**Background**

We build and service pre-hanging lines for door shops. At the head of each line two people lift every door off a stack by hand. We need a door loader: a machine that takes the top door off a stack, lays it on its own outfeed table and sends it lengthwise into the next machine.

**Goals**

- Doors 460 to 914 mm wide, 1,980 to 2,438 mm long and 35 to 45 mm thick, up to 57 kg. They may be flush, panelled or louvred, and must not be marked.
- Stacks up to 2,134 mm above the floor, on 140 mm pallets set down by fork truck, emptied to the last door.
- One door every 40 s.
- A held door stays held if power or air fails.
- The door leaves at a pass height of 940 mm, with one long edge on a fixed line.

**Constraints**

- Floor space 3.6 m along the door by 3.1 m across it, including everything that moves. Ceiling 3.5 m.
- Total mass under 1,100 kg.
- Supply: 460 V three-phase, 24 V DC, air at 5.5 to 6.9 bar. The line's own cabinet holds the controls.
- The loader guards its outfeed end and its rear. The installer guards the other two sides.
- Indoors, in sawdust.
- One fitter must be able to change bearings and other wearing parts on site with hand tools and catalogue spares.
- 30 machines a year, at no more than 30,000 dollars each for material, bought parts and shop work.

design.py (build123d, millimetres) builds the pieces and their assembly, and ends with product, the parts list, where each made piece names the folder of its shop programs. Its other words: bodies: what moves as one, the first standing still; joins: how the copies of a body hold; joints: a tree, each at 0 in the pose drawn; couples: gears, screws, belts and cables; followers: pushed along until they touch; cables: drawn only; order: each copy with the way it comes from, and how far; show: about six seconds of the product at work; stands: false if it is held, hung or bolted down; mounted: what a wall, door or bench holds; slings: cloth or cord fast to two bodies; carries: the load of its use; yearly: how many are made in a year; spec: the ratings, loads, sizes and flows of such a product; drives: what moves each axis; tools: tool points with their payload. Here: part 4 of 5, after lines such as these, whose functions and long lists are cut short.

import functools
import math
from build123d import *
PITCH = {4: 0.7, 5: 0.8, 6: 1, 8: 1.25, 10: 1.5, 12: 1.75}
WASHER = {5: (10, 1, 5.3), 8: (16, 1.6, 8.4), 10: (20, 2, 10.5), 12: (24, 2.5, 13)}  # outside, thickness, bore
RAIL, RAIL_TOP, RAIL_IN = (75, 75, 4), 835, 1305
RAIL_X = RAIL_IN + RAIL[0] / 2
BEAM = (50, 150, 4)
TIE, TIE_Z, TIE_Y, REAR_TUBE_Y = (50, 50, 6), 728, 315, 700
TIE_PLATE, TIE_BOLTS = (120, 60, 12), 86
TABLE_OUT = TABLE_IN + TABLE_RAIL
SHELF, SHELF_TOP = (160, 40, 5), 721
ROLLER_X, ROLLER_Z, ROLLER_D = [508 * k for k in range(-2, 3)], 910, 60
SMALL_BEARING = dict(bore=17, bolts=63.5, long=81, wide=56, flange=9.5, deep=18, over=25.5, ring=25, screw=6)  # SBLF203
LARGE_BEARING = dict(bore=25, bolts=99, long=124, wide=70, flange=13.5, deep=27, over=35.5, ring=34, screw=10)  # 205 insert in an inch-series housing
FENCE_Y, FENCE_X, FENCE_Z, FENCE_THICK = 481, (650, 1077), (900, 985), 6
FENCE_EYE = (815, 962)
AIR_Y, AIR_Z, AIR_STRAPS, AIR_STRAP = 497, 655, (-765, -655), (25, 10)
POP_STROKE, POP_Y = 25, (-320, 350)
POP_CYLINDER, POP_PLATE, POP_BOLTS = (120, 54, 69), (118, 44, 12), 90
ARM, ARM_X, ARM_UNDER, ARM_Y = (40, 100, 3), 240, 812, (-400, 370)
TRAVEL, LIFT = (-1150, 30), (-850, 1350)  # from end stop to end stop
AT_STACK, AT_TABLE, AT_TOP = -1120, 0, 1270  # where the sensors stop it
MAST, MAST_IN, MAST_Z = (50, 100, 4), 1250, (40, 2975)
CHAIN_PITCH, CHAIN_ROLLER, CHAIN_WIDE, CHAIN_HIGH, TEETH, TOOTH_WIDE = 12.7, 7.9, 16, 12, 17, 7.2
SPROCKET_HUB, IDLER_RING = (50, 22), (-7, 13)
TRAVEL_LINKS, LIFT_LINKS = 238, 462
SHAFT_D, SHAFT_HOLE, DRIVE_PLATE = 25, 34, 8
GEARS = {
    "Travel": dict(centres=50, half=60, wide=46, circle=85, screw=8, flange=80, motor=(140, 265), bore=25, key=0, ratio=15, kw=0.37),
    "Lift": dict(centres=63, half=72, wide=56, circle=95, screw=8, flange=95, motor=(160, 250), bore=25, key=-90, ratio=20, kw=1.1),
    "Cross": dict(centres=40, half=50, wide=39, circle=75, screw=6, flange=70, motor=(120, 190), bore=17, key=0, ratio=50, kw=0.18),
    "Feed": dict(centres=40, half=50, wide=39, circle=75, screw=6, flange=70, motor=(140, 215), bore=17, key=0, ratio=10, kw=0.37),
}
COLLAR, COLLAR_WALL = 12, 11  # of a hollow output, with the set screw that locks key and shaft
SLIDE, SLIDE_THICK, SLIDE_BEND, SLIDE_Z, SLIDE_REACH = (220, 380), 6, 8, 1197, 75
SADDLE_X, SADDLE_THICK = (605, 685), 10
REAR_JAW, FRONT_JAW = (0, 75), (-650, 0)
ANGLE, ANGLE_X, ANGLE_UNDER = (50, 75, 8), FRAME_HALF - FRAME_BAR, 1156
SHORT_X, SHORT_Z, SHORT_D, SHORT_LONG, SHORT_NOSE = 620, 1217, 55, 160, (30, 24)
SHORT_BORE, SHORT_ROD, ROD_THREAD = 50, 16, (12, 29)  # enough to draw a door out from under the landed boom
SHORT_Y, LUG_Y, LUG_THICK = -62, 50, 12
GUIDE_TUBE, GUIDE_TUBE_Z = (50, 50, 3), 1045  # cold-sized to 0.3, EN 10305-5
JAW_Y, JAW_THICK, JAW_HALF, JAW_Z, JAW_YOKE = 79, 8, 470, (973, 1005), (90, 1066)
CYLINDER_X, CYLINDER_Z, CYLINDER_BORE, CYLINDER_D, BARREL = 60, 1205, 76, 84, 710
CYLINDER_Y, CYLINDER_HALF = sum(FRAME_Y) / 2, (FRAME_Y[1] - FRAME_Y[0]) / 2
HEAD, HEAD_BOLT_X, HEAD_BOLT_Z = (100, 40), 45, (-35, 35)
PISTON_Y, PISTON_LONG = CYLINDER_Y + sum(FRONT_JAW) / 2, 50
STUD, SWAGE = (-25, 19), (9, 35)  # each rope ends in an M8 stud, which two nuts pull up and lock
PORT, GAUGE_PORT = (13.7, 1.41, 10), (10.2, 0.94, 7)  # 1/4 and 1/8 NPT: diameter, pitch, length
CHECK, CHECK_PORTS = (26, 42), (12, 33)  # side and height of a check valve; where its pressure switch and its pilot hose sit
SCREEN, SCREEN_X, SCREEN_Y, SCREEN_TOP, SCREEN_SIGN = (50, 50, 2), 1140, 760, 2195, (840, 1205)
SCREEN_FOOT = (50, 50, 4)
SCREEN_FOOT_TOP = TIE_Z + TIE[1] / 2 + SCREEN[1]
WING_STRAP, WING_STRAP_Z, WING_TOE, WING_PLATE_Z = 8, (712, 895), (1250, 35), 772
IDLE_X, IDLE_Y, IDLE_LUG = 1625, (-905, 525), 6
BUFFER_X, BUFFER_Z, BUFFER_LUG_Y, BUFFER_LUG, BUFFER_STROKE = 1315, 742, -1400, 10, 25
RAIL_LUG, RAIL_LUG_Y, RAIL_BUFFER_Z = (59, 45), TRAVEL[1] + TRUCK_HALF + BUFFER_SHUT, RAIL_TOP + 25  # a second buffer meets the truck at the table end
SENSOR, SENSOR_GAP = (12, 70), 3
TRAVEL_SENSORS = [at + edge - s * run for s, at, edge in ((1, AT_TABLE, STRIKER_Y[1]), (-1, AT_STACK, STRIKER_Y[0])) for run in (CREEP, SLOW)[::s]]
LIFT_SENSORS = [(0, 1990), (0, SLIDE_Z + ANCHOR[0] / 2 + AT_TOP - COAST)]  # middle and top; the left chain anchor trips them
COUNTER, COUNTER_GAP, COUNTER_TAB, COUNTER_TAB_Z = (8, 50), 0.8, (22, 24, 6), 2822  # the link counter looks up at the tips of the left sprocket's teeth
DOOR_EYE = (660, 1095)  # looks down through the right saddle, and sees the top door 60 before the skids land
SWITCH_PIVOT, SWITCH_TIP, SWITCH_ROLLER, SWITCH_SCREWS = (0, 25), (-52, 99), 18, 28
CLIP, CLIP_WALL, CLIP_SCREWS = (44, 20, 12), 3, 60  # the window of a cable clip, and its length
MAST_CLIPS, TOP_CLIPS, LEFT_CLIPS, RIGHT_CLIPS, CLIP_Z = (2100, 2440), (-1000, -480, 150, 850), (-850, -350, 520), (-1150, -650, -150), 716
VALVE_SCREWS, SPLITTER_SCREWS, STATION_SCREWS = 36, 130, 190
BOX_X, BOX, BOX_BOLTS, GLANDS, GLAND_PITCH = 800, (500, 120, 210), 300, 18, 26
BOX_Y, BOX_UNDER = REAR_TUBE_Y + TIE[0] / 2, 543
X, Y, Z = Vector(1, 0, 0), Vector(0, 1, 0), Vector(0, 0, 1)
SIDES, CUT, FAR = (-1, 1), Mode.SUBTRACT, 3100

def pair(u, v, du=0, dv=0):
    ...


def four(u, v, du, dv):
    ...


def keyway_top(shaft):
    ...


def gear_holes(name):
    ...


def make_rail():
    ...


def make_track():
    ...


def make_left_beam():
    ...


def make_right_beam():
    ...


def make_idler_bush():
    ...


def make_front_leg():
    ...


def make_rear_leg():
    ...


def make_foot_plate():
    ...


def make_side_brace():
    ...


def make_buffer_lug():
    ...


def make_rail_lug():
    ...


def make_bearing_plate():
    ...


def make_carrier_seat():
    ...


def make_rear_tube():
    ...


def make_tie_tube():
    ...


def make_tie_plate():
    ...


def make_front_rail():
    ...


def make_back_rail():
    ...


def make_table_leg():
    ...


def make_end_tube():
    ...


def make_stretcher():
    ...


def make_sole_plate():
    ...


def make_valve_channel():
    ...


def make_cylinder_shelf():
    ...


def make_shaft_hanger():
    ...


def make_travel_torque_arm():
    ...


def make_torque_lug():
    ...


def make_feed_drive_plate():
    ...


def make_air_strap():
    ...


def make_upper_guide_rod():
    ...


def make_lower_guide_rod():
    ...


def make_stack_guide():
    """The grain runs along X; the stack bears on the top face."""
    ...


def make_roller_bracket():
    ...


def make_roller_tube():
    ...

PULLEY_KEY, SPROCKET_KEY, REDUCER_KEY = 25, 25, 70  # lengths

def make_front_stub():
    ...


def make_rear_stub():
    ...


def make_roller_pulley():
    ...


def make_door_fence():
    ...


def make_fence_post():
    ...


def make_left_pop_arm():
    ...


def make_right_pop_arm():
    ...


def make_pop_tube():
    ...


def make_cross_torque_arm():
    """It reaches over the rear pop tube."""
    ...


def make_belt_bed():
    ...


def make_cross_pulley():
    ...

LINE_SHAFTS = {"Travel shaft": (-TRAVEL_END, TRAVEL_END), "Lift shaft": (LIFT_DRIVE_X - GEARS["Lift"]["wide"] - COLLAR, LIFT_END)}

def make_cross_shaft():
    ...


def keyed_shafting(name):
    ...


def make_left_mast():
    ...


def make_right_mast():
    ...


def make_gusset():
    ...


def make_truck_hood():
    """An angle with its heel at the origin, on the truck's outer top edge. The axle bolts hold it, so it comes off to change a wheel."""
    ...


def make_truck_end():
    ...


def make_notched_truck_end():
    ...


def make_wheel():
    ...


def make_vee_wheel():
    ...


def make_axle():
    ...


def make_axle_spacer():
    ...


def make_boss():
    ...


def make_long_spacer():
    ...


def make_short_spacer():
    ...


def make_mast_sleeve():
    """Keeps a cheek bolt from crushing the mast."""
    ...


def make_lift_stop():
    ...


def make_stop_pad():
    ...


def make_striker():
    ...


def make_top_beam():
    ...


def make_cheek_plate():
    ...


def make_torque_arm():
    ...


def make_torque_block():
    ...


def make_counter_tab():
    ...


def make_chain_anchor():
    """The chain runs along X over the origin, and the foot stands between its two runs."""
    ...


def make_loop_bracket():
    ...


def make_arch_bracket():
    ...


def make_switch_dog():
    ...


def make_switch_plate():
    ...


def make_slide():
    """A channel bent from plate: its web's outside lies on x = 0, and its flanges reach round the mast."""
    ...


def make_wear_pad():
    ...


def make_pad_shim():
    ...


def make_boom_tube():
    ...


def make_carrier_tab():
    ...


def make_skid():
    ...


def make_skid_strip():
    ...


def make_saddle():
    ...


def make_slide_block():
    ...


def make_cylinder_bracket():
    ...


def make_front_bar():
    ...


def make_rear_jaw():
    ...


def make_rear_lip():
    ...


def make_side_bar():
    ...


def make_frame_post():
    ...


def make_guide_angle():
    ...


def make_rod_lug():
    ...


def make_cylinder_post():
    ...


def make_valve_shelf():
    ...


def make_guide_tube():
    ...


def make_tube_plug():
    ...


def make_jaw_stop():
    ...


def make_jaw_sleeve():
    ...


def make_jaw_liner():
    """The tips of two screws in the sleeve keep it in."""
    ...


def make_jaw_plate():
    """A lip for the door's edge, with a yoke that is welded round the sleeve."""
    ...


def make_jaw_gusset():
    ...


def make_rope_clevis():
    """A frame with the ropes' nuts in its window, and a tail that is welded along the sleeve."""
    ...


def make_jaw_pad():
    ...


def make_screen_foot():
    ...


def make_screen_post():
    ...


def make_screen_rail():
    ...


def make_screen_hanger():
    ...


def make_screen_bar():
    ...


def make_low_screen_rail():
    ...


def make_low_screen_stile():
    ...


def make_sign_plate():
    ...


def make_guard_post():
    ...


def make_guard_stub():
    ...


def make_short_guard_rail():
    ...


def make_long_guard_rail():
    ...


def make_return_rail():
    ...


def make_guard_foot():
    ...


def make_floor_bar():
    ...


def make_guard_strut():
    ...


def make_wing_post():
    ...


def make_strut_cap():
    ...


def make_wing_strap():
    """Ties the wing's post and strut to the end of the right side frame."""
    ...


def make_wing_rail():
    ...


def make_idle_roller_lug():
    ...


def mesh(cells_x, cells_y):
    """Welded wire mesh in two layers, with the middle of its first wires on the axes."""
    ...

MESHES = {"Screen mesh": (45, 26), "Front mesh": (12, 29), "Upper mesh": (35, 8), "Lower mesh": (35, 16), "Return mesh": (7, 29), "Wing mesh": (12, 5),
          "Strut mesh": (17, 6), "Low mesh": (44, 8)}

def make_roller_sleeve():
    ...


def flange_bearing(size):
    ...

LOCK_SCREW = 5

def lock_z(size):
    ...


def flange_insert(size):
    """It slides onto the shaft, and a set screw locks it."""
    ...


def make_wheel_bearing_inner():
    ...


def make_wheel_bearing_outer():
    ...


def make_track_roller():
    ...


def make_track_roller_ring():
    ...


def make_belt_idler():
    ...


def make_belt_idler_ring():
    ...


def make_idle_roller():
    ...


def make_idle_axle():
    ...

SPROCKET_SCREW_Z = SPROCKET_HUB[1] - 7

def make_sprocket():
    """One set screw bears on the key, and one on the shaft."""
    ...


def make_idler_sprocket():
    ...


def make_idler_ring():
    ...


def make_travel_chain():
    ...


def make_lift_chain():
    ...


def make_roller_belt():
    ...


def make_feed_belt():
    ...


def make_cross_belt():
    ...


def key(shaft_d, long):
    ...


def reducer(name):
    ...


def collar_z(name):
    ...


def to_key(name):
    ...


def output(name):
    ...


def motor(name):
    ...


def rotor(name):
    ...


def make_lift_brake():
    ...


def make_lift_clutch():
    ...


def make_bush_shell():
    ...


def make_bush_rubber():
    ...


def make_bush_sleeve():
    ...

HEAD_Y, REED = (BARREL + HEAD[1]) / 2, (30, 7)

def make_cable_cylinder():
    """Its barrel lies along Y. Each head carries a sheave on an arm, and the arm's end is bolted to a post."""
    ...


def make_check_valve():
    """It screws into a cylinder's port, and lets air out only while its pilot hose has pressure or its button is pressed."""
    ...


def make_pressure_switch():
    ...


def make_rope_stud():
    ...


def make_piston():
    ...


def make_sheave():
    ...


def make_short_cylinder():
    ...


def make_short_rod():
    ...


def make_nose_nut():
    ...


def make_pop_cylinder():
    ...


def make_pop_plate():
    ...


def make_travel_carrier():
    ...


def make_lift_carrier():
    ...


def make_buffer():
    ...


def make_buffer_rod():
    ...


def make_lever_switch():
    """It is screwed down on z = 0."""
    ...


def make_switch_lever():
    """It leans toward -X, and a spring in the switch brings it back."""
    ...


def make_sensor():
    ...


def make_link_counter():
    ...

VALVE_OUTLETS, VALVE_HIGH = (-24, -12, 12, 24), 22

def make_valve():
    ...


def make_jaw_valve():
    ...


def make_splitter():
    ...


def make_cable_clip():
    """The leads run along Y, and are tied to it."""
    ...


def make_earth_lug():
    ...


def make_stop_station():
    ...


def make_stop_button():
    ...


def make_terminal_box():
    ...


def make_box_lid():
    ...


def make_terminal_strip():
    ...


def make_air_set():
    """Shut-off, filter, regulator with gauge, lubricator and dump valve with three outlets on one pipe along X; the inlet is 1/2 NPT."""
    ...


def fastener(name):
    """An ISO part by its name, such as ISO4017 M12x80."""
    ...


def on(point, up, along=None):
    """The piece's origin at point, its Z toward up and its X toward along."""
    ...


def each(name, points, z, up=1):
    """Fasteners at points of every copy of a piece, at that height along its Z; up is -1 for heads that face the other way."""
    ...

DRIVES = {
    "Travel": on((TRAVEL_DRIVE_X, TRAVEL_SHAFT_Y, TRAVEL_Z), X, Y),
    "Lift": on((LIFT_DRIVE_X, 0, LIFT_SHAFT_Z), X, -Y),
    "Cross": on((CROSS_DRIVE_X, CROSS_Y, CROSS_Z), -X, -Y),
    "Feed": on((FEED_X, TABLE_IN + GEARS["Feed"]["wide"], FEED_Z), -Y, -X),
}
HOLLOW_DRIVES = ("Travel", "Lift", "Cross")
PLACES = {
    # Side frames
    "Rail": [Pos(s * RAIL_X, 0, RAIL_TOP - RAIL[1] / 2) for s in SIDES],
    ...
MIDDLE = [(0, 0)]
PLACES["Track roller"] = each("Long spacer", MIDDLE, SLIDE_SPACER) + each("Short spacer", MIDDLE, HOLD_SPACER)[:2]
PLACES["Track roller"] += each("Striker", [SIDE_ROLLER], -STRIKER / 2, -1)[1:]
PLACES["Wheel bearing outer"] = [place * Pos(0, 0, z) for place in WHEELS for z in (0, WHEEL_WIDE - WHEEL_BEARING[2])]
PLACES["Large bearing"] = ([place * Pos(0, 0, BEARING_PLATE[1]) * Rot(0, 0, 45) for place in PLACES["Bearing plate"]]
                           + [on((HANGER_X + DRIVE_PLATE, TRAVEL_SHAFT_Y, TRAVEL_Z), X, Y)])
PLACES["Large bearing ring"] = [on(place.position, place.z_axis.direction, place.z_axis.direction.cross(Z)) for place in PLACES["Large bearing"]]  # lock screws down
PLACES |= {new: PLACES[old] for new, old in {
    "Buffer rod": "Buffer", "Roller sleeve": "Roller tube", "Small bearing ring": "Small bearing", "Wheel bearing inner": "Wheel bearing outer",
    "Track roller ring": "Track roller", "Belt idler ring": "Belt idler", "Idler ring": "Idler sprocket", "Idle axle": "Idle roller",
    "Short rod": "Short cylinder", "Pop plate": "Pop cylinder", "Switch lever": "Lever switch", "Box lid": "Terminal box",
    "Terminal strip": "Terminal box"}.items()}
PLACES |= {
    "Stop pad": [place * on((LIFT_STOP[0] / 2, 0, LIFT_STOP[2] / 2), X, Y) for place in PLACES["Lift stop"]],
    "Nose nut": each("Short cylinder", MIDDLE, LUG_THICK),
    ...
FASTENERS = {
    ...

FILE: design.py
    "Valve screw": ("ISO4762 M4x30", [p for name in ("Valve", "Jaw valve") for p in each(name, pair(0, 0, VALVE_SCREWS), VALVE_HIGH)]),
    "Splitter screw": ("ISO4762 M4x14", each("Splitter", pair(0, 0, SPLITTER_SCREWS), 8) + each("Stop station", pair(0, 0, STATION_SCREWS), 8)),
    "Air set screw": ("ISO4762 M5x20", [on((x, TABLE_OUT, AIR_Z), -Y, X) for x in AIR_STRAPS]),
    "Box screw": ("ISO4762 M6x10", [on((x, BOX_Y + 2, z), Y, X) for x, z in pair(BOX_X, TIE_Z, BOX_BOLTS)]),
    "Lid screw": ("ISO4762 M4x12", [on((x, BOX_Y + BOX[1] + 2, z), Y, X) for x, z in four(BOX_X, BOX_UNDER + BOX[2] / 2, BOX[0] - 14, BOX[2] - 14)]),
    "Screen screw": ("ISO4762 M6x10", [Pos(s * SCREEN_X, y, SCREEN_FOOT_TOP - SCREEN_FOOT[1] + SCREEN_FOOT[2]) for s in SIDES for y in (TIE_Y, REAR_TUBE_Y)]),
    "Wing washer": ("ISO7089 M10", each("Tie plate", pair(0, 0, TIE_BOLTS), -WING_STRAP, -1)[8:]),
    "Wing bolt": ("ISO4017 M10x20", each("Tie plate", pair(0, 0, TIE_BOLTS), -WING_STRAP - WASHER[10][1], -1)[8:]),
    "Clip screw": ("ISO4762 M4x12", each("Cable clip", pair(0, 0, CLIP_SCREWS), 2 * CLIP_WALL)),
    "Earth screw": ("ISO4762 M6x8", each("Earth lug", MIDDLE, 1)),
    "Idle roller bolt": ("ISO4017 M8x20", [on((IDLE_X, y + t * IDLE_LUG, ROLLER_Z), Y * t, X) for t, y in zip(SIDES, IDLE_Y)]),
}
PLACES |= {name: places for name, (_, places) in FASTENERS.items()}


def copies(name, piece=None):
    piece = piece or fastener(FASTENERS[name][0])
    return [place * piece for place in PLACES[name]]


if __name__ == "__main__":
    assembly = Compound(children=[
        *copies("Rail", make_rail()),  # Rail
        *copies("Track", make_track()),  # Track
        *copies("Left beam", make_left_beam()),  # Left beam
        *copies("Right beam", make_right_beam()),  # Right beam
        *copies("Idler bush", make_idler_bush()),  # Idler bush
        *copies("Front leg", make_front_leg()),  # Front leg
        *copies("Rear leg", make_rear_leg()),  # Rear leg
        *copies("Foot plate", make_foot_plate()),  # Foot plate
        *copies("Side brace", make_side_brace()),  # Side brace
        *copies("Buffer lug", make_buffer_lug()),  # Buffer lug
        *copies("Rail lug", make_rail_lug()),  # Rail lug
        *copies("Bearing plate", make_bearing_plate()),  # Bearing plate
        *copies("Carrier seat", make_carrier_seat()),  # Carrier seat
        *copies("Rear tube", make_rear_tube()),  # Rear tube
        *copies("Tie tube", make_tie_tube()),  # Tie tube
        *copies("Tie plate", make_tie_plate()),  # Tie plate
        *copies("Front rail", make_front_rail()),  # Front rail
        *copies("Back rail", make_back_rail()),  # Back rail
        *copies("Table leg", make_table_leg()),  # Table leg
        *copies("End tube", make_end_tube()),  # End tube
        *copies("Stretcher", make_stretcher()),  # Stretcher
        *copies("Sole plate", make_sole_plate()),  # Sole plate
        *copies("Valve channel", make_valve_channel()),  # Valve channel
        *copies("Cylinder shelf", make_cylinder_shelf()),  # Cylinder shelf

        *copies("Shaft hanger", make_shaft_hanger()),  # Shaft hanger
        *copies("Travel torque arm", make_travel_torque_arm()),  # Travel torque arm
        *copies("Torque lug", make_torque_lug()),  # Torque lug
        *copies("Feed drive plate", make_feed_drive_plate()),  # Feed drive plate
        *copies("Air strap", make_air_strap()),  # Air strap
        *copies("Upper guide rod", make_upper_guide_rod()),  # Upper guide rod
        *copies("Lower guide rod", make_lower_guide_rod()),  # Lower guide rod
        *copies("Stack guide", make_stack_guide()),  # Stack guide
        *copies("Roller bracket", make_roller_bracket()),  # Roller bracket
        *copies("Roller tube", make_roller_tube()),  # Roller tube
        *copies("Front stub", make_front_stub()),  # Front stub
        *copies("Rear stub", make_rear_stub()),  # Rear stub
        *copies("Roller pulley", make_roller_pulley()),  # Roller pulley
        *copies("Door fence", make_door_fence()),  # Door fence
        *copies("Fence post", make_fence_post()),  # Fence post
        *copies("Left pop arm", make_left_pop_arm()),  # Left pop arm
        *copies("Right pop arm", make_right_pop_arm()),  # Right pop arm
        *copies("Pop tube", make_pop_tube()),  # Pop tube
        *copies("Cross torque arm", make_cross_torque_arm()),  # Cross torque arm
        *copies("Belt bed", make_belt_bed()),  # Belt bed
        *copies("Cross pulley", make_cross_pulley()),  # Cross pulley
        *copies("Cross shaft", make_cross_shaft()),  # Cross shaft
        *copies("Travel shaft", keyed_shafting("Travel shaft")),  # Travel shaft
        *copies("Lift shaft", keyed_shafting("Lift shaft")),  # Lift shaft
        *copies("Left mast", make_left_mast()),  # Left mast
        *copies("Right mast", make_right_mast()),  # Right mast
        *copies("Gusset", make_gusset()),  # Gusset
        *copies("Truck hood", make_truck_hood()),  # Truck hood
        *copies("Notched truck end", make_notched_truck_end()),  # Notched truck end
        *copies("Truck end", make_truck_end()),  # Truck end
        *copies("Vee wheel", make_vee_wheel()),  # Vee wheel
        *copies("Wheel", make_wheel()),  # Wheel
        *copies("Axle", make_axle()),  # Axle
        *copies("Axle spacer", make_axle_spacer()),  # Axle spacer
        *copies("Boss", make_boss()),  # Boss
        *copies("Lift stop", make_lift_stop()),  # Lift stop
        *copies("Striker", make_striker()),  # Striker
        *copies("Mast sleeve", make_mast_sleeve()),  # Mast sleeve
        *copies("Long spacer", make_long_spacer()),  # Long spacer
        *copies("Short spacer", make_short_spacer()),  # Short spacer
        *copies("Top beam", make_top_beam()),  # Top beam
        *copies("Cheek plate", make_cheek_plate()),  # Cheek plate
        *copies("Torque arm", make_torque_arm()),  # Torque arm
        *copies("Torque block", make_torque_block()),  # Torque block
        *copies("Counter tab", make_counter_tab()),  # Counter tab
        *copies("Chain anchor", make_chain_anchor()),  # Chain anchor
        *copies("Loop bracket", make_loop_bracket()),  # Loop bracket
        *copies("Arch bracket", make_arch_bracket()),  # Arch bracket
        *copies("Switch dog", make_switch_dog()),  # Switch dog
        *copies("Switch plate", make_switch_plate()),  # Switch plate
        *copies("Slide", make_slide()),  # Slide
        *copies("Pad shim", make_pad_shim()),  # Pad shim
        *copies("Wear pad", make_wear_pad()),  # Wear pad
        *copies("Boom tube", make_boom_tube()),  # Boom tube
        *copies("Carrier tab", make_carrier_tab()),  # Carrier tab
        *copies("Skid", make_skid()),  # Skid
        *copies("Skid strip", make_skid_strip()),  # Skid strip
        *copies("Saddle", make_saddle()),  # Saddle
        *copies("Slide block", make_slide_block()),  # Slide block
        *copies("Cylinder bracket", make_cylinder_bracket()),  # Cylinder bracket
        *copies("Front bar", make_front_bar()),  # Front bar
        *copies("Rear jaw", make_rear_jaw()),  # Rear jaw
        *copies("Rear lip", make_rear_lip()),  # Rear lip
        *copies("Side bar", make_side_bar()),  # Side bar
        *copies("Frame post", make_frame_post()),  # Frame post
        *copies("Guide angle", make_guide_angle()),  # Guide angle
        *copies("Rod lug", make_rod_lug()),  # Rod lug
        *copies("Cylinder post", make_cylinder_post()),  # Cylinder post
        *copies("Valve shelf", make_valve_shelf()),  # Valve shelf
        *copies("Guide tube", make_guide_tube()),  # Guide tube
        *copies("Tube plug", make_tube_plug()),  # Tube plug
        *copies("Jaw sleeve", make_jaw_sleeve()),  # Jaw sleeve
        *copies("Jaw liner", make_jaw_liner()),  # Jaw liner
        *copies("Jaw plate", make_jaw_plate()),  # Jaw plate
        *copies("Jaw gusset", make_jaw_gusset()),  # Jaw gusset
        *copies("Jaw stop", make_jaw_stop()),  # Jaw stop
        *copies("Rope clevis", make_rope_clevis()),  # Rope clevis
        *copies("Jaw pad", make_jaw_pad()),  # Jaw pad
        *copies("Screen foot", make_screen_foot()),  # Screen foot
        *copies("Screen post", make_screen_post()),  # Screen post
        *copies("Screen rail", make_screen_rail()),  # Screen rail
        *copies("Screen hanger", make_screen_hanger()),  # Screen hanger
        *copies("Screen bar", make_screen_bar()),  # Screen bar
        *copies("Low screen rail", make_low_screen_rail()),  # Low screen rail
        *copies("Low screen stile", make_low_screen_stile()),  # Low screen stile
        *copies("Sign plate", make_sign_plate()),  # Sign plate
        *copies("Guard post", make_guard_post()),  # Guard post
        *copies("Guard stub", make_guard_stub()),  # Guard stub
        *copies("Short guard rail", make_short_guard_rail()),  # Short guard rail
        *copies("Long guard rail", make_long_guard_rail()),  # Long guard rail
        *copies("Return rail", make_return_rail()),  # Return rail
        *copies("Guard foot", make_guard_foot()),  # Guard foot
        *copies("Floor bar", make_floor_bar()),  # Floor bar
        *copies("Guard strut", make_guard_strut()),  # Guard strut
        *copies("Strut cap", make_strut_cap()),  # Strut cap
        *copies("Wing post", make_wing_post()),  # Wing post
        *copies("Wing strap", make_wing_strap()),  # Wing strap
        *copies("Wing rail", make_wing_rail()),  # Wing rail
        *copies("Idle roller lug", make_idle_roller_lug()),  # Idle roller lug
        *copies("Screen mesh", mesh(*MESHES["Screen mesh"])),  # Screen mesh
        *copies("Low mesh", mesh(*MESHES["Low mesh"])),  # Low mesh
        *copies("Front mesh", mesh(*MESHES["Front mesh"])),  # Front mesh
        *copies("Upper mesh", mesh(*MESHES["Upper mesh"])),  # Upper mesh
        *copies("Lower mesh", mesh(*MESHES["Lower mesh"])),  # Lower mesh
        *copies("Return mesh", mesh(*MESHES["Return mesh"])),  # Return mesh
        *copies("Wing mesh", mesh(*MESHES["Wing mesh"])),  # Wing mesh
        *copies("Strut mesh", mesh(*MESHES["Strut mesh"])),  # Strut mesh
        *copies("Small bearing", flange_bearing(SMALL_BEARING)),  # Small bearing
        *copies("Large bearing", flange_bearing(LARGE_BEARING)),  # Large bearing
        *copies("Sprocket", make_sprocket()),  # Sprocket
        *copies("Idler sprocket", make_idler_sprocket()),  # Idler sprocket
        *copies("Travel chain", make_travel_chain()),  # Travel chain
        *copies("Lift chain", make_lift_chain()),  # Lift chain
        *copies("Roller belt", make_roller_belt()),  # Roller belt
        *copies("Feed belt", make_feed_belt()),  # Feed belt
        *copies("Cross belt", make_cross_belt()),  # Cross belt
        *copies("Belt idler", make_belt_idler()),  # Belt idler
        *copies("Idle roller", make_idle_roller()),  # Idle roller
        *copies("Travel reducer", reducer("Travel")),  # Travel reducer
        *copies("Travel output", output("Travel")),  # Travel output
        *copies("Travel motor", motor("Travel")),  # Travel motor
        *copies("Travel rotor", rotor("Travel")),  # Travel rotor
        *copies("Lift reducer", reducer("Lift")),  # Lift reducer
        *copies("Lift output", output("Lift")),  # Lift output
        *copies("Lift motor", motor("Lift")),  # Lift motor
        *copies("Lift rotor", rotor("Lift")),  # Lift rotor
        *copies("Cross reducer", reducer("Cross")),  # Cross reducer
        *copies("Cross output", output("Cross")),  # Cross output
        *copies("Cross motor", motor("Cross")),  # Cross motor
        *copies("Cross rotor", rotor("Cross")),  # Cross rotor
        *copies("Feed reducer", reducer("Feed")),  # Feed reducer
        *copies("Feed output", output("Feed")),  # Feed output
        *copies("Feed motor", motor("Feed")),  # Feed motor
        *copies("Feed rotor", rotor("Feed")),  # Feed rotor
        *copies("Lift brake", make_lift_brake()),  # Lift brake
        *copies("Lift clutch", make_lift_clutch()),  # Lift clutch
        *copies("Cable cylinder", make_cable_cylinder()),  # Cable cylinder
        *copies("Check valve", make_check_valve()),  # Check valve
        *copies("Pressure switch", make_pressure_switch()),  # Pressure switch
        *copies("Rope stud", make_rope_stud()),  # Rope stud
        *copies("Bush shell", make_bush_shell()),  # Bush shell
        *copies("Bush rubber", make_bush_rubber()),  # Bush rubber
        *copies("Bush sleeve", make_bush_sleeve()),  # Bush sleeve
        *copies("Piston", make_piston()),  # Piston
        *copies("Sheave", make_sheave()),  # Sheave
        *copies("Short cylinder", make_short_cylinder()),  # Short cylinder
        *copies("Pop cylinder", make_pop_cylinder()),  # Pop cylinder
        *copies("Travel carrier", make_travel_carrier()),  # Travel carrier
        *copies("Lift carrier", make_lift_carrier()),  # Lift carrier
        *copies("Buffer", make_buffer()),  # Buffer
        *copies("Lever switch", make_lever_switch()),  # Lever switch
        *copies("Sensor", make_sensor()),  # Sensor
        *copies("Link counter", make_link_counter()),  # Link counter
        *copies("Door eye", make_sensor()),  # Door eye
        *copies("Fence eye", make_sensor()),  # Fence eye
        *copies("Valve", make_valve()),  # Valve
        *copies("Jaw valve", make_jaw_valve()),  # Jaw valve
        *copies("Splitter", make_splitter()),  # Splitter
        *copies("Stop station", make_stop_station()),  # Stop station
        *copies("Cable clip", make_cable_clip()),  # Cable clip
        *copies("Earth lug", make_earth_lug()),  # Earth lug
        *copies("Terminal box", make_terminal_box()),  # Terminal box
        *copies("Air set", make_air_set()),  # Air set
        *copies("Track roller", make_track_roller()),  # Track roller
        *copies("Wheel bearing outer", make_wheel_bearing_outer()),  # Wheel bearing outer
        *copies("Buffer rod", make_buffer_rod()),  # Buffer rod
        *copies("Roller sleeve", make_roller_sleeve()),  # Roller sleeve
        *copies("Small bearing ring", flange_insert(SMALL_BEARING)),  # Small bearing ring
        *copies("Large bearing ring", flange_insert(LARGE_BEARING)),  # Large bearing ring
        *copies("Wheel bearing inner", make_wheel_bearing_inner()),  # Wheel bearing inner
        *copies("Track roller ring", make_track_roller_ring()),  # Track roller ring
        *copies("Belt idler ring", make_belt_idler_ring()),  # Belt idler ring
        *copies("Idler ring", make_idler_ring()),  # Idler ring
        *copies("Idle axle", make_idle_axle()),  # Idle axle
        *copies("Short rod", make_short_rod()),  # Short rod
        *copies("Pop plate", make_pop_plate()),  # Pop plate
        *copies("Switch lever", make_switch_lever()),  # Switch lever
        *copies("Box lid", make_box_lid()),  # Box lid
        *copies("Terminal strip", make_terminal_strip()),  # Terminal strip
        *copies("Stop pad", make_stop_pad()),  # Stop pad
        *copies("Nose nut", make_nose_nut()),  # Nose nut
        *copies("Stop button", make_stop_button()),  # Stop button
        *copies("Pulley key", key(SMALL_BEARING["bore"], PULLEY_KEY)),  # Pulley key
        *copies("Cross key", key(SMALL_BEARING["bore"], REDUCER_KEY)),  # Cross key
        *copies("Sprocket key", key(SHAFT_D, SPROCKET_KEY)),  # Sprocket key
        *copies("Reducer key", key(SHAFT_D, REDUCER_KEY)),  # Reducer key
        *copies("Jack screw"),  # Jack screw
        *copies("Jack nut"),  # Jack nut
        *copies("Tie screw"),  # Tie screw
        *copies("Bracket screw"),  # Bracket screw
        *copies("Roller bearing screw"),  # Roller bearing screw
        *copies("Cross bearing screw"),  # Cross bearing screw
        *copies("Small bearing nut"),  # Small bearing nut
        *copies("Shaft bearing screw"),  # Shaft bearing screw
        *copies("Hanger screw"),  # Hanger screw
        *copies("Large bearing nut"),  # Large bearing nut
        *copies("Set screw"),  # Set screw
        *copies("Lock screw"),  # Lock screw
        *copies("Large reducer screw"),  # Large reducer screw
        *copies("Small reducer screw"),  # Small reducer screw
        *copies("Torque bolt"),  # Torque bolt
        *copies("Stop screw"),  # Stop screw
        *copies("Fence bolt"),  # Fence bolt
        *copies("Guide washer"),  # Guide washer
        *copies("Guide screw"),  # Guide screw
        *copies("Pop cylinder screw"),  # Pop cylinder screw
        *copies("Pop plate screw"),  # Pop plate screw
        *copies("Bed screw"),  # Bed screw
        *copies("Belt idler bolt"),  # Belt idler bolt
        *copies("Idler bolt"),  # Idler bolt
        *copies("Idler washer"),  # Idler washer
        *copies("Idler nut"),  # Idler nut
        *copies("Axle bolt"),  # Axle bolt
        *copies("Hold-down bolt"),  # Hold-down bolt
        *copies("Side roller bolt"),  # Side roller bolt
        *copies("Slide roller bolt"),  # Slide roller bolt
        *copies("Slide roller nut"),  # Slide roller nut
        *copies("Cheek bolt"),  # Cheek bolt
        *copies("Cheek nut"),  # Cheek nut
        *copies("Travel anchor screw"),  # Travel anchor screw
        *copies("Anchor washer"),  # Anchor washer
        *copies("Lift anchor screw"),  # Lift anchor screw
        *copies("Wear pad screw"),  # Wear pad screw
        *copies("Strip screw"),  # Strip screw
        *copies("Block washer"),  # Block washer
        *copies("Block screw"),  # Block screw
        *copies("Angle bolt"),  # Angle bolt
        *copies("Rod nut"),  # Rod nut
        *copies("Rope nut"),  # Rope nut
        *copies("Plug screw"),  # Plug screw
        *copies("Liner screw"),  # Liner screw
        *copies("Head bolt"),  # Head bolt
        *copies("Carrier washer"),  # Carrier washer
        *copies("Carrier screw"),  # Carrier screw
        *copies("Buffer nut"),  # Buffer nut
        *copies("Switch screw"),  # Switch screw
        *copies("Sensor nut"),  # Sensor nut
        *copies("Counter nut"),  # Counter nut
        *copies("Valve screw"),  # Valve screw
        *copies("Splitter screw"),  # Splitter screw
        *copies("Air set screw"),  # Air set screw
        *copies("Box screw"),  # Box screw
        *copies("Lid screw"),  # Lid screw
        *copies("Screen screw"),  # Screen screw
        *copies("Wing washer"),  # Wing washer
        *copies("Wing bolt"),  # Wing bolt
        *copies("Clip screw"),  # Clip screw
        *copies("Earth screw"),  # Earth screw
        *copies("Idle roller bolt"),  # Idle roller bolt
    ])


# ================================================================ The product

def every(*names):
    return [f"{name}-{k + 1}" for name in names for k in range(len(PLACES[name]))]


def some(name, *numbers):
    return [f"{name}-{k}" for k in numbers]


def first(name, count, skip=0):
    return every(name)[skip:skip + count]


def half(side, *names):
    """The first half (-1) or the second half (1) of the copies."""
    return [copy for name in names for copy in first(name, len(PLACES[name]) // 2, (side > 0) * len(PLACES[name]) // 2)]


def place_of(copy):
    name, _, number = copy.rpartition("-")
    return PLACES[name][int(number) - 1]


def xyz(vector):
    return [round(v, 3) + 0 for v in vector]


def spot(copy, *point):
    return (place_of(copy) * Pos(*point)).position


def own_axis(copy):
    return place_of(copy).z_axis.direction


# ---- Pieces
GREEN, DARK, STEEL = "#2f6459 paint", "#3b423e paint", "mild steel S235"
OTHER_STOCK = {
    **dict.fromkeys(["Left mast", "Right mast", "Mast sleeve", "Striker", "Torque block", "Counter tab"], (STEEL, DARK)),
    **dict.fromkeys(["Guide tube", "Tube plug", "Jaw stop"], (STEEL, "zinc steel")),
    "Stack guide": ("pine", "pine"),
    **dict.fromkeys(["Roller tube", "Front stub", "Rear stub", "Long spacer", "Short spacer", "Axle spacer", "Pad shim", "Lift stop"],
                    (STEEL, "zinc steel")),
    "Chain anchor": ("steel C45", "zinc steel"),
    **dict.fromkeys(["Wheel", "Vee wheel", "Axle", "Cross shaft"], ("steel C45", "blackened steel")),
    **dict.fromkeys(["Roller pulley", "Cross pulley"], ("aluminium 6061-T6", "aluminium")),
    **dict.fromkeys(["Belt bed", "Wear pad", "Slide block", "Jaw liner"], ("acetal (POM)", "#b9b8b0 plastic")),
    "Skid strip": ("HDPE", "#d8d6cc plastic"),
    **dict.fromkeys(["Jaw pad", "Stop pad"], ("rubber NR", "black rubber")),
}


def unit(name, material, finish, grams, threads=()):
    return {"bought": name, "material": material, "finish": finish, "grams": grams, **({"threads": list(threads)} if threads else {})}


def thread(d, start, end, male=False, pitch=None):
    return {"male": male, "d": d, "pitch": pitch or PITCH[d], "from": list(start), "to": list(end)}


def lock_thread(size):
    return [thread(LOCK_SCREW, *[(0, d / 2, lock_z(size)) for d in (size["ring"], size["bore"])])]


def pipe_thread(port, start, way, male=False):
    d, pitch, long = port
    return thread(d, start, Vector(start) + way * (long + 2 * (not male)), male, pitch)


def gearmotor(name, reducer_kg, motor_kg, extras=""):
    g = GEARS[name]
    sold_as = f"worm gearbox {g['ratio']}:1 size {g['centres']} with motor 460 V {g['kw']} kW 1750 rpm" + extras
    taps = [thread(g["screw"], (u, v, g["wide"]), (u, v, g["wide"] - 16)) for u, v in gear_holes(name)]
    lock = [thread(6, *[to_key(name) * r + Z * collar_z(name) for r in (g["bore"] / 2 + COLLAR_WALL, keyway_top(g["bore"]))])] * (name in HOLLOW_DRIVES)
    return {f"{name} reducer": unit(sold_as, "aluminium", "#56605e paint", 700 * reducer_kg, taps),
            f"{name} output": unit(sold_as, "steel", "steel", 300 * reducer_kg, lock),
            f"{name} motor": unit(sold_as, "aluminium", "#39444a paint", 700 * motor_kg), f"{name} rotor": unit(sold_as, "steel", "steel", 300 * motor_kg)}


CABLE_CYLINDER = "cable air cylinder, bore 76, stroke 650, 7 bar, with reed switch 24 V"
SHORT_CYLINDER = f"air cylinder, bore {SHORT_BORE}, stroke 75, 10 bar, with reed switch 24 V"
POP_UNIT = "guided air cylinder, bore 40, stroke 25, 10 bar, with throttles and two-point position switch 24 V"
BOX_UNIT, BUSH_UNIT = "terminal box 500 x 210 x 120 IP65 with terminals 600 V 20 A", "bonded torque arm bush 12 x 32 x 24"
AIR_UNIT = "shut-off, filter, regulator, lubricator and monitored two-channel dump valve 24 V 5 W, 1/2 NPT 10 bar"
STOP_UNIT, BUFFER_UNIT = "control station 24 V with two-channel emergency stop", "oil shock absorber 28 x 200, stroke 25, 80 J, M10 stud"
LARGE_UNIT, SENSOR_THREAD = "two-bolt flange bearing 205, bore 25, M10 bolts at 99", [thread(SENSOR[0], (0, 0, 0), (0, 0, SENSOR[1] - 10), True, 1)]
BOUGHT = {
    **{name: unit(f"welded wire mesh 50.8 x 50.8 x 3, {a} x {b} openings", STEEL, "#22382f paint", round(5.7 * a * b)) for name, (a, b) in MESHES.items()},
    "Roller sleeve": unit("polyurethane roller sleeve 60 x 50", "TPU", "#c9865c plastic", 790),
    "Small bearing": unit("flange bearing SBLF203, bore 17", "cast iron", "#4a5553 paint", 200),
    "Small bearing ring": unit("flange bearing SBLF203, bore 17", "steel", "steel", 50, lock_thread(SMALL_BEARING)),
    "Large bearing": unit(LARGE_UNIT, "cast iron", "#4a5553 paint", 500),
    "Large bearing ring": unit(LARGE_UNIT, "steel", "steel", 130, lock_thread(LARGE_BEARING)),
    "Wheel bearing outer": {"bought": "BEARING 6204"},  # ordered as 6204-2RS, with rubber seals
    "Wheel bearing inner": {"bought": "BEARING 6204"},
    "Track roller": unit("yoke track roller bearing NATR12-PP with seals, 12 x 32 x 15", "steel", "steel", 45),
    "Track roller ring": unit("yoke track roller bearing NATR12-PP with seals, 12 x 32 x 15", "steel", "steel", 25),
    "Belt idler": unit("V-belt idler 60 with ball bearing, bore 12", "steel", "zinc steel", 170),
    "Belt idler ring": unit("V-belt idler 60 with ball bearing, bore 12", "steel", "steel", 30),
    "Idle roller": unit("conveyor roller 60 x 1430 with ball bearings", "steel", "#45484a plastic", 4000),
    "Idle axle": unit("conveyor roller 60 x 1430 with ball bearings", "steel", "zinc steel", 2500,
                      [thread(8, (0, 0, y), (0, 0, y - 18 * t)) for t, y in zip(SIDES, IDLE_Y)]),
    "Sprocket": unit("sprocket 40B17, bore 25 with keyway", "steel", "blackened steel", 330,
                     [thread(6, (s * SPROCKET_HUB[0] / 2, 0, SPROCKET_SCREW_Z), (s * r, 0, SPROCKET_SCREW_Z))
                      for s, r in zip(SIDES, (SHAFT_D / 2, keyway_top(SHAFT_D)))]),
    "Idler sprocket": unit("idler sprocket 40-17 with ball bearing, bore 12", "steel", "blackened steel", 190),
    "Idler ring": unit("idler sprocket 40-17 with ball bearing, bore 12", "steel", "steel", 50),
    "Travel chain": unit(f"roller chain ANSI 40, {TRAVEL_LINKS - 5} links and two connecting links", "steel", "#6a665c steel", 1900),
    "Lift chain": unit(f"roller chain ANSI 40, {LIFT_LINKS - 5} links and two connecting links", "steel", "#55564f steel", 3650),
    "Roller belt": unit("link V-belt Z section, 1165 long", "rubber", "black rubber", 70),
    "Feed belt": unit("link V-belt Z section, 890 long", "rubber", "black rubber", 55),
    "Cross belt": unit("link V-belt Z section, 1605 long", "rubber", "black rubber", 95),
    "Pulley key": unit("parallel key DIN 6885 A 5 x 5 x 25", "steel", "steel", 5),
    **{name: unit(f"ground keyed shafting {SHAFT_D} h6, C45, keyway DIN 6885 8 x 4 full length, cut to {end - start:g}",
                  "steel C45", "blackened steel", round(3.6 * (end - start))) for name, (start, end) in LINE_SHAFTS.items()},
    "Cross key": unit("parallel key DIN 6885 A 5 x 5 x 70", "steel", "steel", 14),
    "Sprocket key": unit("parallel key DIN 6885 A 8 x 7 x 25", "steel", "steel", 10),
    "Reducer key": unit("parallel key DIN 6885 A 8 x 7 x 70", "steel", "steel", 30),
    **gearmotor("Travel", 3.5, 8.5, ", spring-set motor brake 2.5 N m"), **gearmotor("Lift", 6.2, 12, ", one-way air clutch and spring-set brake 20 N m"),
    **gearmotor("Cross", 2.3, 4.5), **gearmotor("Feed", 2.3, 6.5),
    "Bush shell": unit(BUSH_UNIT, "steel", "zinc steel", 23),
    "Bush rubber": unit(BUSH_UNIT, "rubber", "black rubber", 10),
    "Bush sleeve": unit(BUSH_UNIT, "steel", "zinc steel", 26),
    "Cable cylinder": unit(CABLE_CYLINDER, "aluminium", "aluminium", 7500,
                           [thread(10, (-s * HEAD_BOLT_X, s * CYLINDER_HALF, z), (-s * HEAD_BOLT_X, s * (CYLINDER_HALF - 22), z)) for s in SIDES
                            for z in HEAD_BOLT_Z] + [pipe_thread(PORT, (HEAD[0] / 2, s * HEAD_Y, 0), -X) for s in SIDES]),
    "Check valve": unit("pilot-operated check valve 1/4 NPT with bleed button and gauge port, 10 bar", "aluminium", "aluminium", 90,
                        [pipe_thread(PORT, (0, 0, 0), -Z, True), pipe_thread(GAUGE_PORT, (0, -CHECK[0] / 2, CHECK_PORTS[0]), Y)]),
    "Pressure switch": unit("pressure switch 1/8 NPT, 1 to 10 bar, 24 V, M12 plug", "brass", "nickel", 60, [pipe_thread(GAUGE_PORT, (0, 0, 0), -Z, True)]),
    "Rope stud": unit("swaged stud terminal M8 for 5 mm wire rope", "steel", "stainless steel", 32, [thread(8, (0, 0, STUD[1]), (0, 0, STUD[0]), True)]),
    "Piston": unit(CABLE_CYLINDER, "aluminium", "aluminium", 400),
    "Sheave": unit(CABLE_CYLINDER, "aluminium", "aluminium", 450),
    "Short cylinder": unit(SHORT_CYLINDER, "aluminium", "aluminium", 720, [thread(SHORT_NOSE[0], (0, 0, 0), (0, 0, SHORT_NOSE[1]), True, 1.5)]),
    "Short rod": unit(SHORT_CYLINDER, "steel", "chrome", 380,
                      [thread(ROD_THREAD[0], (0, 0, LUG_Y - SHORT_Y), (0, 0, LUG_Y - SHORT_Y + ROD_THREAD[1]), True)]),
    "Nose nut": unit("cylinder nose nut M30 x 1.5", "steel", "zinc steel", 60, [thread(SHORT_NOSE[0], (0, 0, 0), (0, 0, 10), pitch=1.5)]),
    "Pop cylinder": unit(POP_UNIT, "aluminium", "aluminium", 1100, [thread(8, (u, 0, 0), (u, 0, 16)) for u, _ in pair(0, 0, POP_BOLTS)]),
    "Pop plate": unit(POP_UNIT, "steel", "zinc steel", 750,
                      [thread(8, (u, 0, ARM_UNDER - SHELF_TOP), (u, 0, ARM_UNDER - SHELF_TOP - POP_PLATE[2])) for u, _ in pair(0, 0, POP_BOLTS)]),
    "Travel carrier": unit("link cable carrier 60 x 35, pitch 42, R100, 1770 long, with end brackets", "PA6", "#1c1c1e plastic", 950),
    "Lift carrier": unit("link cable carrier 50 x 35, pitch 42, R55, 1780 long, with end brackets", "PA6", "#1c1c1e plastic", 900),
    "Buffer": unit(BUFFER_UNIT, "steel", "stainless steel", 420, [thread(10, (0, 0, 0), (0, 0, -26), True)]),
    "Buffer rod": unit(BUFFER_UNIT, "steel", "chrome", 80),
    "Lever switch": unit("roller lever limit switch 24 V 5 A", "zinc", "#6d716c paint", 200),
    "Switch lever": unit("roller lever limit switch 24 V 5 A", "steel", "zinc steel", 100),
    "Sensor": unit("inductive proximity sensor M12 x 1, range 6 mm, 24 V PNP 0.2 W", "brass", "nickel", 30, SENSOR_THREAD),
    "Link counter": unit("inductive proximity sensor M8 x 1, flush, range 2 mm, 2 kHz, 24 V PNP 0.2 W", "brass", "nickel", 12,
                         [thread(COUNTER[0], (0, 0, 0), (0, 0, COUNTER[1] - 6), True, 1)]),
    "Door eye": unit("photo sensor with background suppression M12 x 1, range 20 to 200 mm, 24 V PNP 0.4 W", "brass", "nickel", 30, SENSOR_THREAD),
    "Fence eye": unit("diffuse photo sensor M12 x 1, range 2 to 25 mm, 24 V PNP 0.4 W", "brass", "nickel", 30, SENSOR_THREAD),
    "Valve": unit("5/2 spring-return solenoid valve 1/4 NPT, 24 V 3 W, with throttle mufflers", "aluminium", "#9a988a paint", 260),
    "Jaw valve": unit("5/3 exhaust-centre solenoid valve 1/4 NPT, two coils 24 V 3 W, with throttle mufflers", "aluminium", "#9a988a paint", 360),
    "Cable clip": unit("cable saddle clip 44 x 20 with ties", "PA6", "#1c1c1e plastic", 8),
    "Earth lug": unit("ring terminal M6 for 6 mm2", "copper", "tin", 3),
    "Splitter": unit("M12 sensor splitter, five ports, 24 V 4 A", "PA6", "#2a2a2a plastic", 180),
    "Stop station": unit(STOP_UNIT, "PC", "#d9b521 plastic", 420),
    "Stop button": unit(STOP_UNIT, "PC", "#c0281e plastic", 30),
    "Terminal box": unit(BOX_UNIT, "steel", GREEN, 5000,
                         [thread(4, (u, BOX[1], z), (u, BOX[1] - 14, z)) for u, z in four(0, BOX[2] / 2, BOX[0] - 14, BOX[2] - 14)]),
    "Terminal strip": unit(BOX_UNIT, "PA6 V0", "grey plastic", 750),
    "Box lid": unit("lid for terminal box 500 x 210", "steel", GREEN, 1650),
    "Air set": unit(AIR_UNIT, "aluminium", "#77705a paint", 2900, [thread(5, (x, TABLE_OUT + AIR_STRAP[1] - AIR_Y, 0), (x, -18, 0)) for x in AIR_STRAPS]),
    **{name: {"bought": iso} for name, (iso, _) in FASTENERS.items()},
}
BOUGHT |= {name: unit(BOUGHT["Lift motor"]["bought"], "aluminium", "#8a9294 paint", 6000) for name in ("Lift brake", "Lift clutch")}
MADE = {name: dict(zip(("material", "finish"), OTHER_STOCK.get(name, (STEEL, GREEN))), folder=name.lower().replace(" ", "_"))
        for name in PLACES if name not in BOUGHT}
for name, taps in {  # M12 x 1 for the sensors
    "Left beam": [((s * BEAM[0] / 2, y, BUFFER_Z), (s * (BEAM[0] / 2 - BEAM[2]), y, BUFFER_Z)) for y in TRAVEL_SENSORS for s in SIDES],
    "Left mast": [((s * MAST[0] / 2, y, z), (s * (MAST[0] / 2 - MAST[2]), y, z)) for y, z in LIFT_SENSORS for s in SIDES],
    "Door fence": [((FENCE_EYE[0], -FENCE_THICK / 2, FENCE_EYE[1]), (FENCE_EYE[0], FENCE_THICK / 2, FENCE_EYE[1]))],
    "Saddle": [((DOOR_EYE[0], 0, 0), (DOOR_EYE[0], 0, SADDLE_THICK))],
}.items():
    MADE[name]["threads"] = [thread(SENSOR[0], *ends, pitch=1) for ends in taps]
MADE["Counter tab"]["threads"] = [thread(COUNTER[0], (0, 0, 0), (0, 0, COUNTER_TAB[2]), pitch=1)]

# ---- What moves as one
PORTAL_CLIPS = len(MAST_CLIPS + TOP_CLIPS)


def bush(k):
    return [f"Bush {part}-{k}" for part in ("shell", "rubber", "sleeve")]


BODIES = {
    "frame": every("Front rail"),
    "portal": every("Left mast", "Right mast", "Gusset", "Truck hood", "Truck end", "Notched truck end", "Axle", "Axle spacer", "Wheel bearing inner",
                    "Axle bolt", "Stop screw", "Hold-down bolt", "Top beam", "Cheek plate", "Cheek bolt", "Cheek nut", "Torque arm", "Torque block",
                    "Travel anchor screw", "Striker", "Mast sleeve", "Lift stop", "Stop pad", "Loop bracket", "Arch bracket", "Switch plate", "Switch dog",
                    "Counter tab", "Link counter", "Counter nut", "Lift chain", "Lift reducer", "Lift motor", "Lift brake", "Lift clutch", "Lift carrier",
                    "Side roller bolt")
    + first("Track roller ring", 3, 8) + first("Bearing plate", 4, 2) + first("Large bearing", 4, 2) + first("Shaft bearing screw", 8, 4)
    + first("Large reducer screw", 4, 4) + bush(2) + some("Torque bolt", 2) + half(-1, "Boss", "Short spacer", "Chain anchor")
    + first("Carrier screw", 4, 2) + first("Carrier washer", 4, 2) + half(1, "Idler ring", "Idler bolt", "Idler washer", "Idler nut", "Idler bush")
    + some("Lever switch", 2) + some("Switch screw", 3, 4) + some("Splitter", 2) + some("Splitter screw", 3, 4) + some("Earth lug", 2) + some("Earth screw", 2)
    + first("Cable clip", PORTAL_CLIPS) + first("Clip screw", 2 * PORTAL_CLIPS)
    + some("Sensor", 5, 6) + some("Sensor nut", 5, 6) + some("Valve", 2) + first("Valve screw", 2, 2),
    "boom": every("Slide", "Wear pad", "Pad shim", "Wear pad screw", "Boom tube", "Carrier tab", "Skid", "Skid strip", "Strip screw", "Saddle", "Slide block",
                  "Block washer", "Block screw", "Cylinder bracket", "Short cylinder", "Nose nut", "Anchor washer", "Lift anchor screw", "Slide roller bolt",
                  "Slide roller nut", "Long spacer", "Door eye")
    + half(1, "Chain anchor") + first("Track roller ring", 8) + first("Carrier screw", 2, 6) + first("Carrier washer", 2, 6) + some("Sensor nut", 8),
    "clamp frame": every("Front bar", "Rear jaw", "Rear lip", "Side bar", "Frame post", "Guide angle", "Angle bolt", "Rod lug", "Short rod", "Rod nut",
                         "Cylinder post", "Valve shelf", "Guide tube", "Tube plug", "Jaw stop", "Plug screw", "Cable cylinder", "Head bolt", "Jaw valve",
                         "Check valve", "Pressure switch") + half(1, "Jaw pad", "Valve screw", "Splitter") + first("Splitter screw", 4, 4),
    "jaw": every("Jaw sleeve", "Jaw liner", "Liner screw", "Jaw plate", "Jaw gusset", "Rope clevis", "Rope stud", "Rope nut") + half(-1, "Jaw pad"),
    "piston": every("Piston"),
    "buffer": some("Buffer rod", 1),
    "table buffer": some("Buffer rod", 2),
    "pop-up": every("Left pop arm", "Right pop arm", "Pop tube", "Pop plate", "Pop plate screw", "Cross torque arm", "Belt bed", "Bed screw", "Cross reducer",
                    "Cross motor", "Cross bearing screw", "Cross belt", "Belt idler ring", "Belt idler bolt")
    + half(1, "Boss", "Short spacer", "Torque lug") + bush(3) + some("Torque bolt", 3) + first("Small bearing", 2, 10) + first("Small bearing nut", 4, 20)
    + first("Small reducer screw", 4) + some("Earth lug", 4) + some("Earth screw", 4),
}
JOINTS = []


def slide(name, base, body, at, way, span, **more):
    JOINTS.append({"name": name, "type": "slide", "on": base, "moves": body, "at": xyz(at), "axis": xyz(way), "range": list(span), **more})


def spinner(name, base, members, way, at=None, **more):
    """A body that turns about the origin of its first copy unless at is given."""
    BODIES[name] = members
    JOINTS.append({"name": name, "type": "hinge", "on": base, "moves": name, "at": xyz(at or place_of(members[0]).position), "axis": xyz(way), **more})


slide("travel", "frame", "portal", (0, 0, RAIL_TOP), Y, TRAVEL)
slide("lift", "portal", "boom", (0, 0, SLIDE_Z), Z, LIFT, after={"travel": AT_STACK})
slide("rear jaw", "boom", "clamp frame", (0, 0, ANGLE_UNDER), -Y, REAR_JAW)
slide("front jaw", "clamp frame", "jaw", (0, JAW_Y, GUIDE_TUBE_Z), Y, FRONT_JAW)
slide("piston", "clamp frame", "piston", (CYLINDER_X, PISTON_Y, CYLINDER_Z), -Y, FRONT_JAW)
slide("pop-up", "frame", "pop-up", (0, POP_Y[0], ARM_UNDER), Z, (0, POP_STROKE))
slide("buffer", "frame", "buffer", (BUFFER_X, BUFFER_LUG_Y, BUFFER_Z), -Y, (0, BUFFER_STROKE))
slide("table buffer", "frame", "table buffer", (RAIL_X, RAIL_LUG_Y, RAIL_BUFFER_Z), Y, (0, BUFFER_STROKE))
ROLLERS = [f"roller {k}" for k in range(1, len(ROLLER_X))] + ["roller feed"]
for k, name in enumerate(ROLLERS, 1):
    spinner(name, "frame", [f"{piece}-{k}" for piece in ("Roller tube", "Roller sleeve", "Front stub", "Rear stub", "Roller pulley", "Pulley key",
        "Set screw")] 
            + first("Small bearing ring", 2, 2 * k - 2) + first("Lock screw", 2, 2 * k - 2), Y)
spinner("feed output", "frame", ["Feed output-1", "Roller pulley-6", "Pulley key-6", "Set screw-6"], Y)
spinner("cross feed", "pop-up", every("Cross shaft", "Cross output", "Cross pulley", "Cross key") + some("Pulley key", 7, 8) + some("Set screw", 7, 8, 19)
        + some("Small bearing ring", 11, 12) + some("Lock screw", 11, 12), -X)
spinner("travel shaft", "frame", every("Travel shaft", "Travel output") + half(-1, "Sprocket", "Sprocket key", "Reducer key")
        + some("Set screw", 9, 10, 13, 14, 17) + some("Large bearing ring", 1, 2, 7) + some("Lock screw", 13, 14, 19), -X)
spinner("lift shaft", "portal", every("Lift shaft", "Lift output") + half(1, "Sprocket", "Sprocket key", "Reducer key")
        + some("Set screw", 11, 12, 15, 16, 18) + first("Large bearing ring", 4, 2) + first("Lock screw", 4, 14), -X)
for name, base in (("Travel", "frame"), ("Lift", "portal"), ("Cross", "pop-up"), ("Feed", "frame")):
    spinner(f"{name.lower()} rotor", base, [f"{name} rotor-1"], DRIVES[name].x_axis.direction, spot(f"{name} rotor-1", 0, -GEARS[name]["centres"], 0))

for k in (1, 2):
    spinner(f"travel idler {k}", "frame", some("Idler sprocket", k), -X)
    spinner(f"lift idler {k}", "portal", some("Idler sprocket", k + 2), -X)
    spinner(f"cross idler {k}", "pop-up", some("Belt idler", k), -X)
    spinner(f"sheave {k}", "clamp frame", some("Sheave", k), X)
WHEEL_COPIES = every("Vee wheel", "Wheel")
for k, copy in enumerate(WHEEL_COPIES, 1):
    spinner(f"wheel {k}", "portal", [copy] + first("Wheel bearing outer", 2, 2 * k - 2), -X)
for k in range(1, 11):
    spinner(f"track roller {k}", "boom" if k <= 8 else "portal", some("Track roller", k), X)
spinner("side roller", "portal", some("Track roller", 11), Z)
spinner("idle roller", "frame", every("Idle roller"), Y)
FOLLOWERS = [{"joint": "buffer", "between": ["Buffer rod-1", "Striker-2"], "toward": -1},
             {"joint": "table buffer", "between": ["Buffer rod-2", "Truck end-2"], "toward": -1}]
for name, base, lever, cam in (("end lever", "frame", "Switch lever-1", "Switch dog-1"), ("top lever", "portal", "Switch lever-2", "Slide-2"),
                               ("table lever", "frame", "Switch lever-3", "Left mast-1")):
    spinner(name, base, [lever], -own_axis(lever), spot(lever, *SWITCH_PIVOT, 0), range=[0, 30])
    FOLLOWERS.append({"joint": name, "between": [lever, cam], "toward": -1})

CHAIN_TURN = 360 / (TEETH * CHAIN_PITCH)  # degrees of a sprocket for each mm of chain
OUTPUTS = {"Travel": "travel shaft", "Lift": "lift shaft", "Cross": "cross feed", "Feed": "feed output"}
COUPLES = [
    *[{"follows": f"{axis} shaft", "drive": axis, "ratio": CHAIN_TURN, "between": [f"Chain anchor-{k + skip}", f"Sprocket-{k + skip}"],
       "belt": f"{axis.title()} chain-{k}"} for axis, skip in (("travel", 0), ("lift", 2)) for k in (1, 2)],
    *[{"follows": f"{axis} idler {k}", "drive": f"{axis} shaft", "between": [f"Idler sprocket-{k + skip}", f"Sprocket-{k + skip}"],
       "belt": f"{axis.title()} chain-{k}"} for axis, skip in (("travel", 0), ("lift", 2)) for k in (1, 2)],
    *[{"follows": f"cross idler {k}", "drive": "cross feed", "between": [f"Belt idler-{k}", f"Cross pulley-{k}"], "belt": f"Cross belt-{k}"} for k in (1, 2)],
    *[{"follows": ROLLERS[k - 1], "drive": ROLLERS[k], "between": some("Roller pulley", k, k + 1), "belt": f"Roller belt-{k}"} for k in (4, 3, 2, 1)],
    {"follows": "feed output", "drive": "roller feed", "between": some("Roller pulley", 6, 5), "belt": "Feed belt-1"},
    *[{"follows": f"{name.lower()} rotor", "drive": joint, "ratio": GEARS[name]["ratio"], "between": [f"{name} rotor-1", f"{name} output-1"], "unit": True}
      for name, joint in OUTPUTS.items()],
    {"follows": "piston", "drive": "front jaw", "ratio": 1, "cable": True},
]


# ---- Joins. The welds are MIG fillets; the mesh is tacked on.
def joined(how, ones, others):
    """The two lists are paired in their order; the shorter one's copies each serve several."""
    count = max(len(ones), len(others))
    return [[ones[k * len(ones) // count], others[k * len(others) // count], how] for k in range(count)]


def welds(*pairs):
    return [join for a, b in pairs for join in joined("weld", *(every(n) if isinstance(n, str) else n for n in (a, b)))]


BEAMS, MASTS = every("Left beam", "Right beam"), every("Left mast", "Right mast")
TABLE_RAILS, POP_ARMS = every("Front rail", "Back rail"), every("Left pop arm", "Right pop arm")
JOINS = welds(
    ("Rail", BEAMS), ("Track", ["Rail-1"]), ("Rail lug", ["Rail-2"]), ("Bearing plate", BEAMS + MASTS + every("Top beam") * 2),
    ("Front leg", "Rail"), ("Front leg", BEAMS), ("Rear leg", BEAMS), (some("Foot plate", 1, 3), "Front leg"),
    (some("Foot plate", 2, 4), "Rear leg"),
    ("Side brace", "Front leg"), ("Side brace", "Rear leg"), ("Buffer lug", "Right beam"), ("Buffer lug", ["Rail-2"]),
    (["Tie plate-5"], ["Front leg-2", "Rail-2"]), ("Carrier seat", ["Side brace-2"]),
    (some("Tie plate", 1, 2), "Tie tube"), (some("Tie plate", 3, 4), "Rear tube"), ("Tie tube", "End tube"), ("Torque lug", ["Tie tube-2", "Pop tube-2"]),
    ("Table leg", "Sole plate"), ("Table leg", "End tube"), ("Table leg", TABLE_RAILS * 2), ("Table leg", every("Stretcher") * 2),
    ("Valve channel", TABLE_RAILS), ("Cylinder shelf", TABLE_RAILS), ("Shaft hanger", "Valve channel"), ("Feed drive plate", "Back rail"),
    ("Air strap", "Back rail"),
    ("Upper guide rod", "Front rail"), ("Lower guide rod", ["Stretcher-1"]), ("Fence post", "Door fence"), ("Front stub", "Roller tube"),
    ("Rear stub", "Roller tube"),
    (every("Pop tube") * 2, POP_ARMS), ("Boss", MASTS + POP_ARMS), ("Idler bush", BEAMS + MASTS), (every("Torque block", "Counter tab"), "Left mast"),
    ("Gusset", MASTS), ("Striker", MASTS), ("Mast sleeve", MASTS), (every("Notched truck end", "Truck end"), "Truck hood"),
    ("Loop bracket", "Right mast"), ("Switch plate", "Right mast"), (every("Arch bracket", "Switch dog"), ["Gusset-2"]), ("Cheek plate", "Top beam"),
    (every("Boom tube") * 2, "Slide"), (every("Boom tube") * 2, "Skid"), (every("Boom tube") * 2, "Saddle"), ("Cylinder bracket", "Saddle"),
    ("Carrier tab", ["Slide-2"]),
    ("Side bar", "Front bar"), ("Side bar", "Rear jaw"), ("Rear lip", "Rear jaw"), ("Frame post", "Side bar"),
    ("Cylinder post", every("Front bar", "Rear jaw")), ("Valve shelf", ["Cylinder post-2"]),
    ("Rod lug", "Guide angle"), ("Tube plug", "Guide tube"), ("Jaw plate", "Jaw sleeve"), ("Jaw gusset", "Jaw plate"), ("Jaw stop", "Guide tube"),
    ("Rope clevis", "Jaw sleeve"),
    ("Screen post", "Screen foot"), (every("Screen rail") * 2, "Screen post"), ("Screen mesh", "Screen rail"), ("Screen mesh", "Screen post"),
    ("Screen hanger", ["Screen rail-1"]), ("Screen hanger", ["Low screen rail-2"]), ("Screen bar", "Screen hanger"),
    (every("Low screen stile") * 2, "Low screen rail"), ("Low mesh", "Low screen rail"), ("Low mesh", "Low screen stile"),
    ("Sign plate", ["Screen mesh-1"] * 2 + every("Upper mesh", "Front mesh")), ("Guard post", "Guard foot"),
    (every("Short guard rail") * 2, some("Guard post", 1, 2)), (every("Long guard rail") * 2, some("Guard post", 2, 3)),
    (every("Return rail") * 2, some("Guard post", 3, 4)),
    ("Guard stub", some("Long guard rail", 1, 2)), ("Front mesh", "Short guard rail"), ("Lower mesh", some("Long guard rail", 1, 2)),
    ("Upper mesh", some("Long guard rail", 3, 4)),
    ("Return mesh", "Return rail"), ("Wing rail", ["Guard post-1", "Wing post-1"]), ("Wing post", "Wing strap"),
    ("Wing mesh", ["Wing rail-1", "Wing post-1", "Guard post-1"]), ("Strut mesh", ["Floor bar-1", "Guard strut-1", "Guard post-1"]),
    ("Floor bar", ["Guard post-1", "Guard strut-1"]), ("Strut cap", "Guard strut"), ("Wing strap", ["Strut cap-2"]),
    ("Idle roller lug", ["Long guard rail-2"]),
)
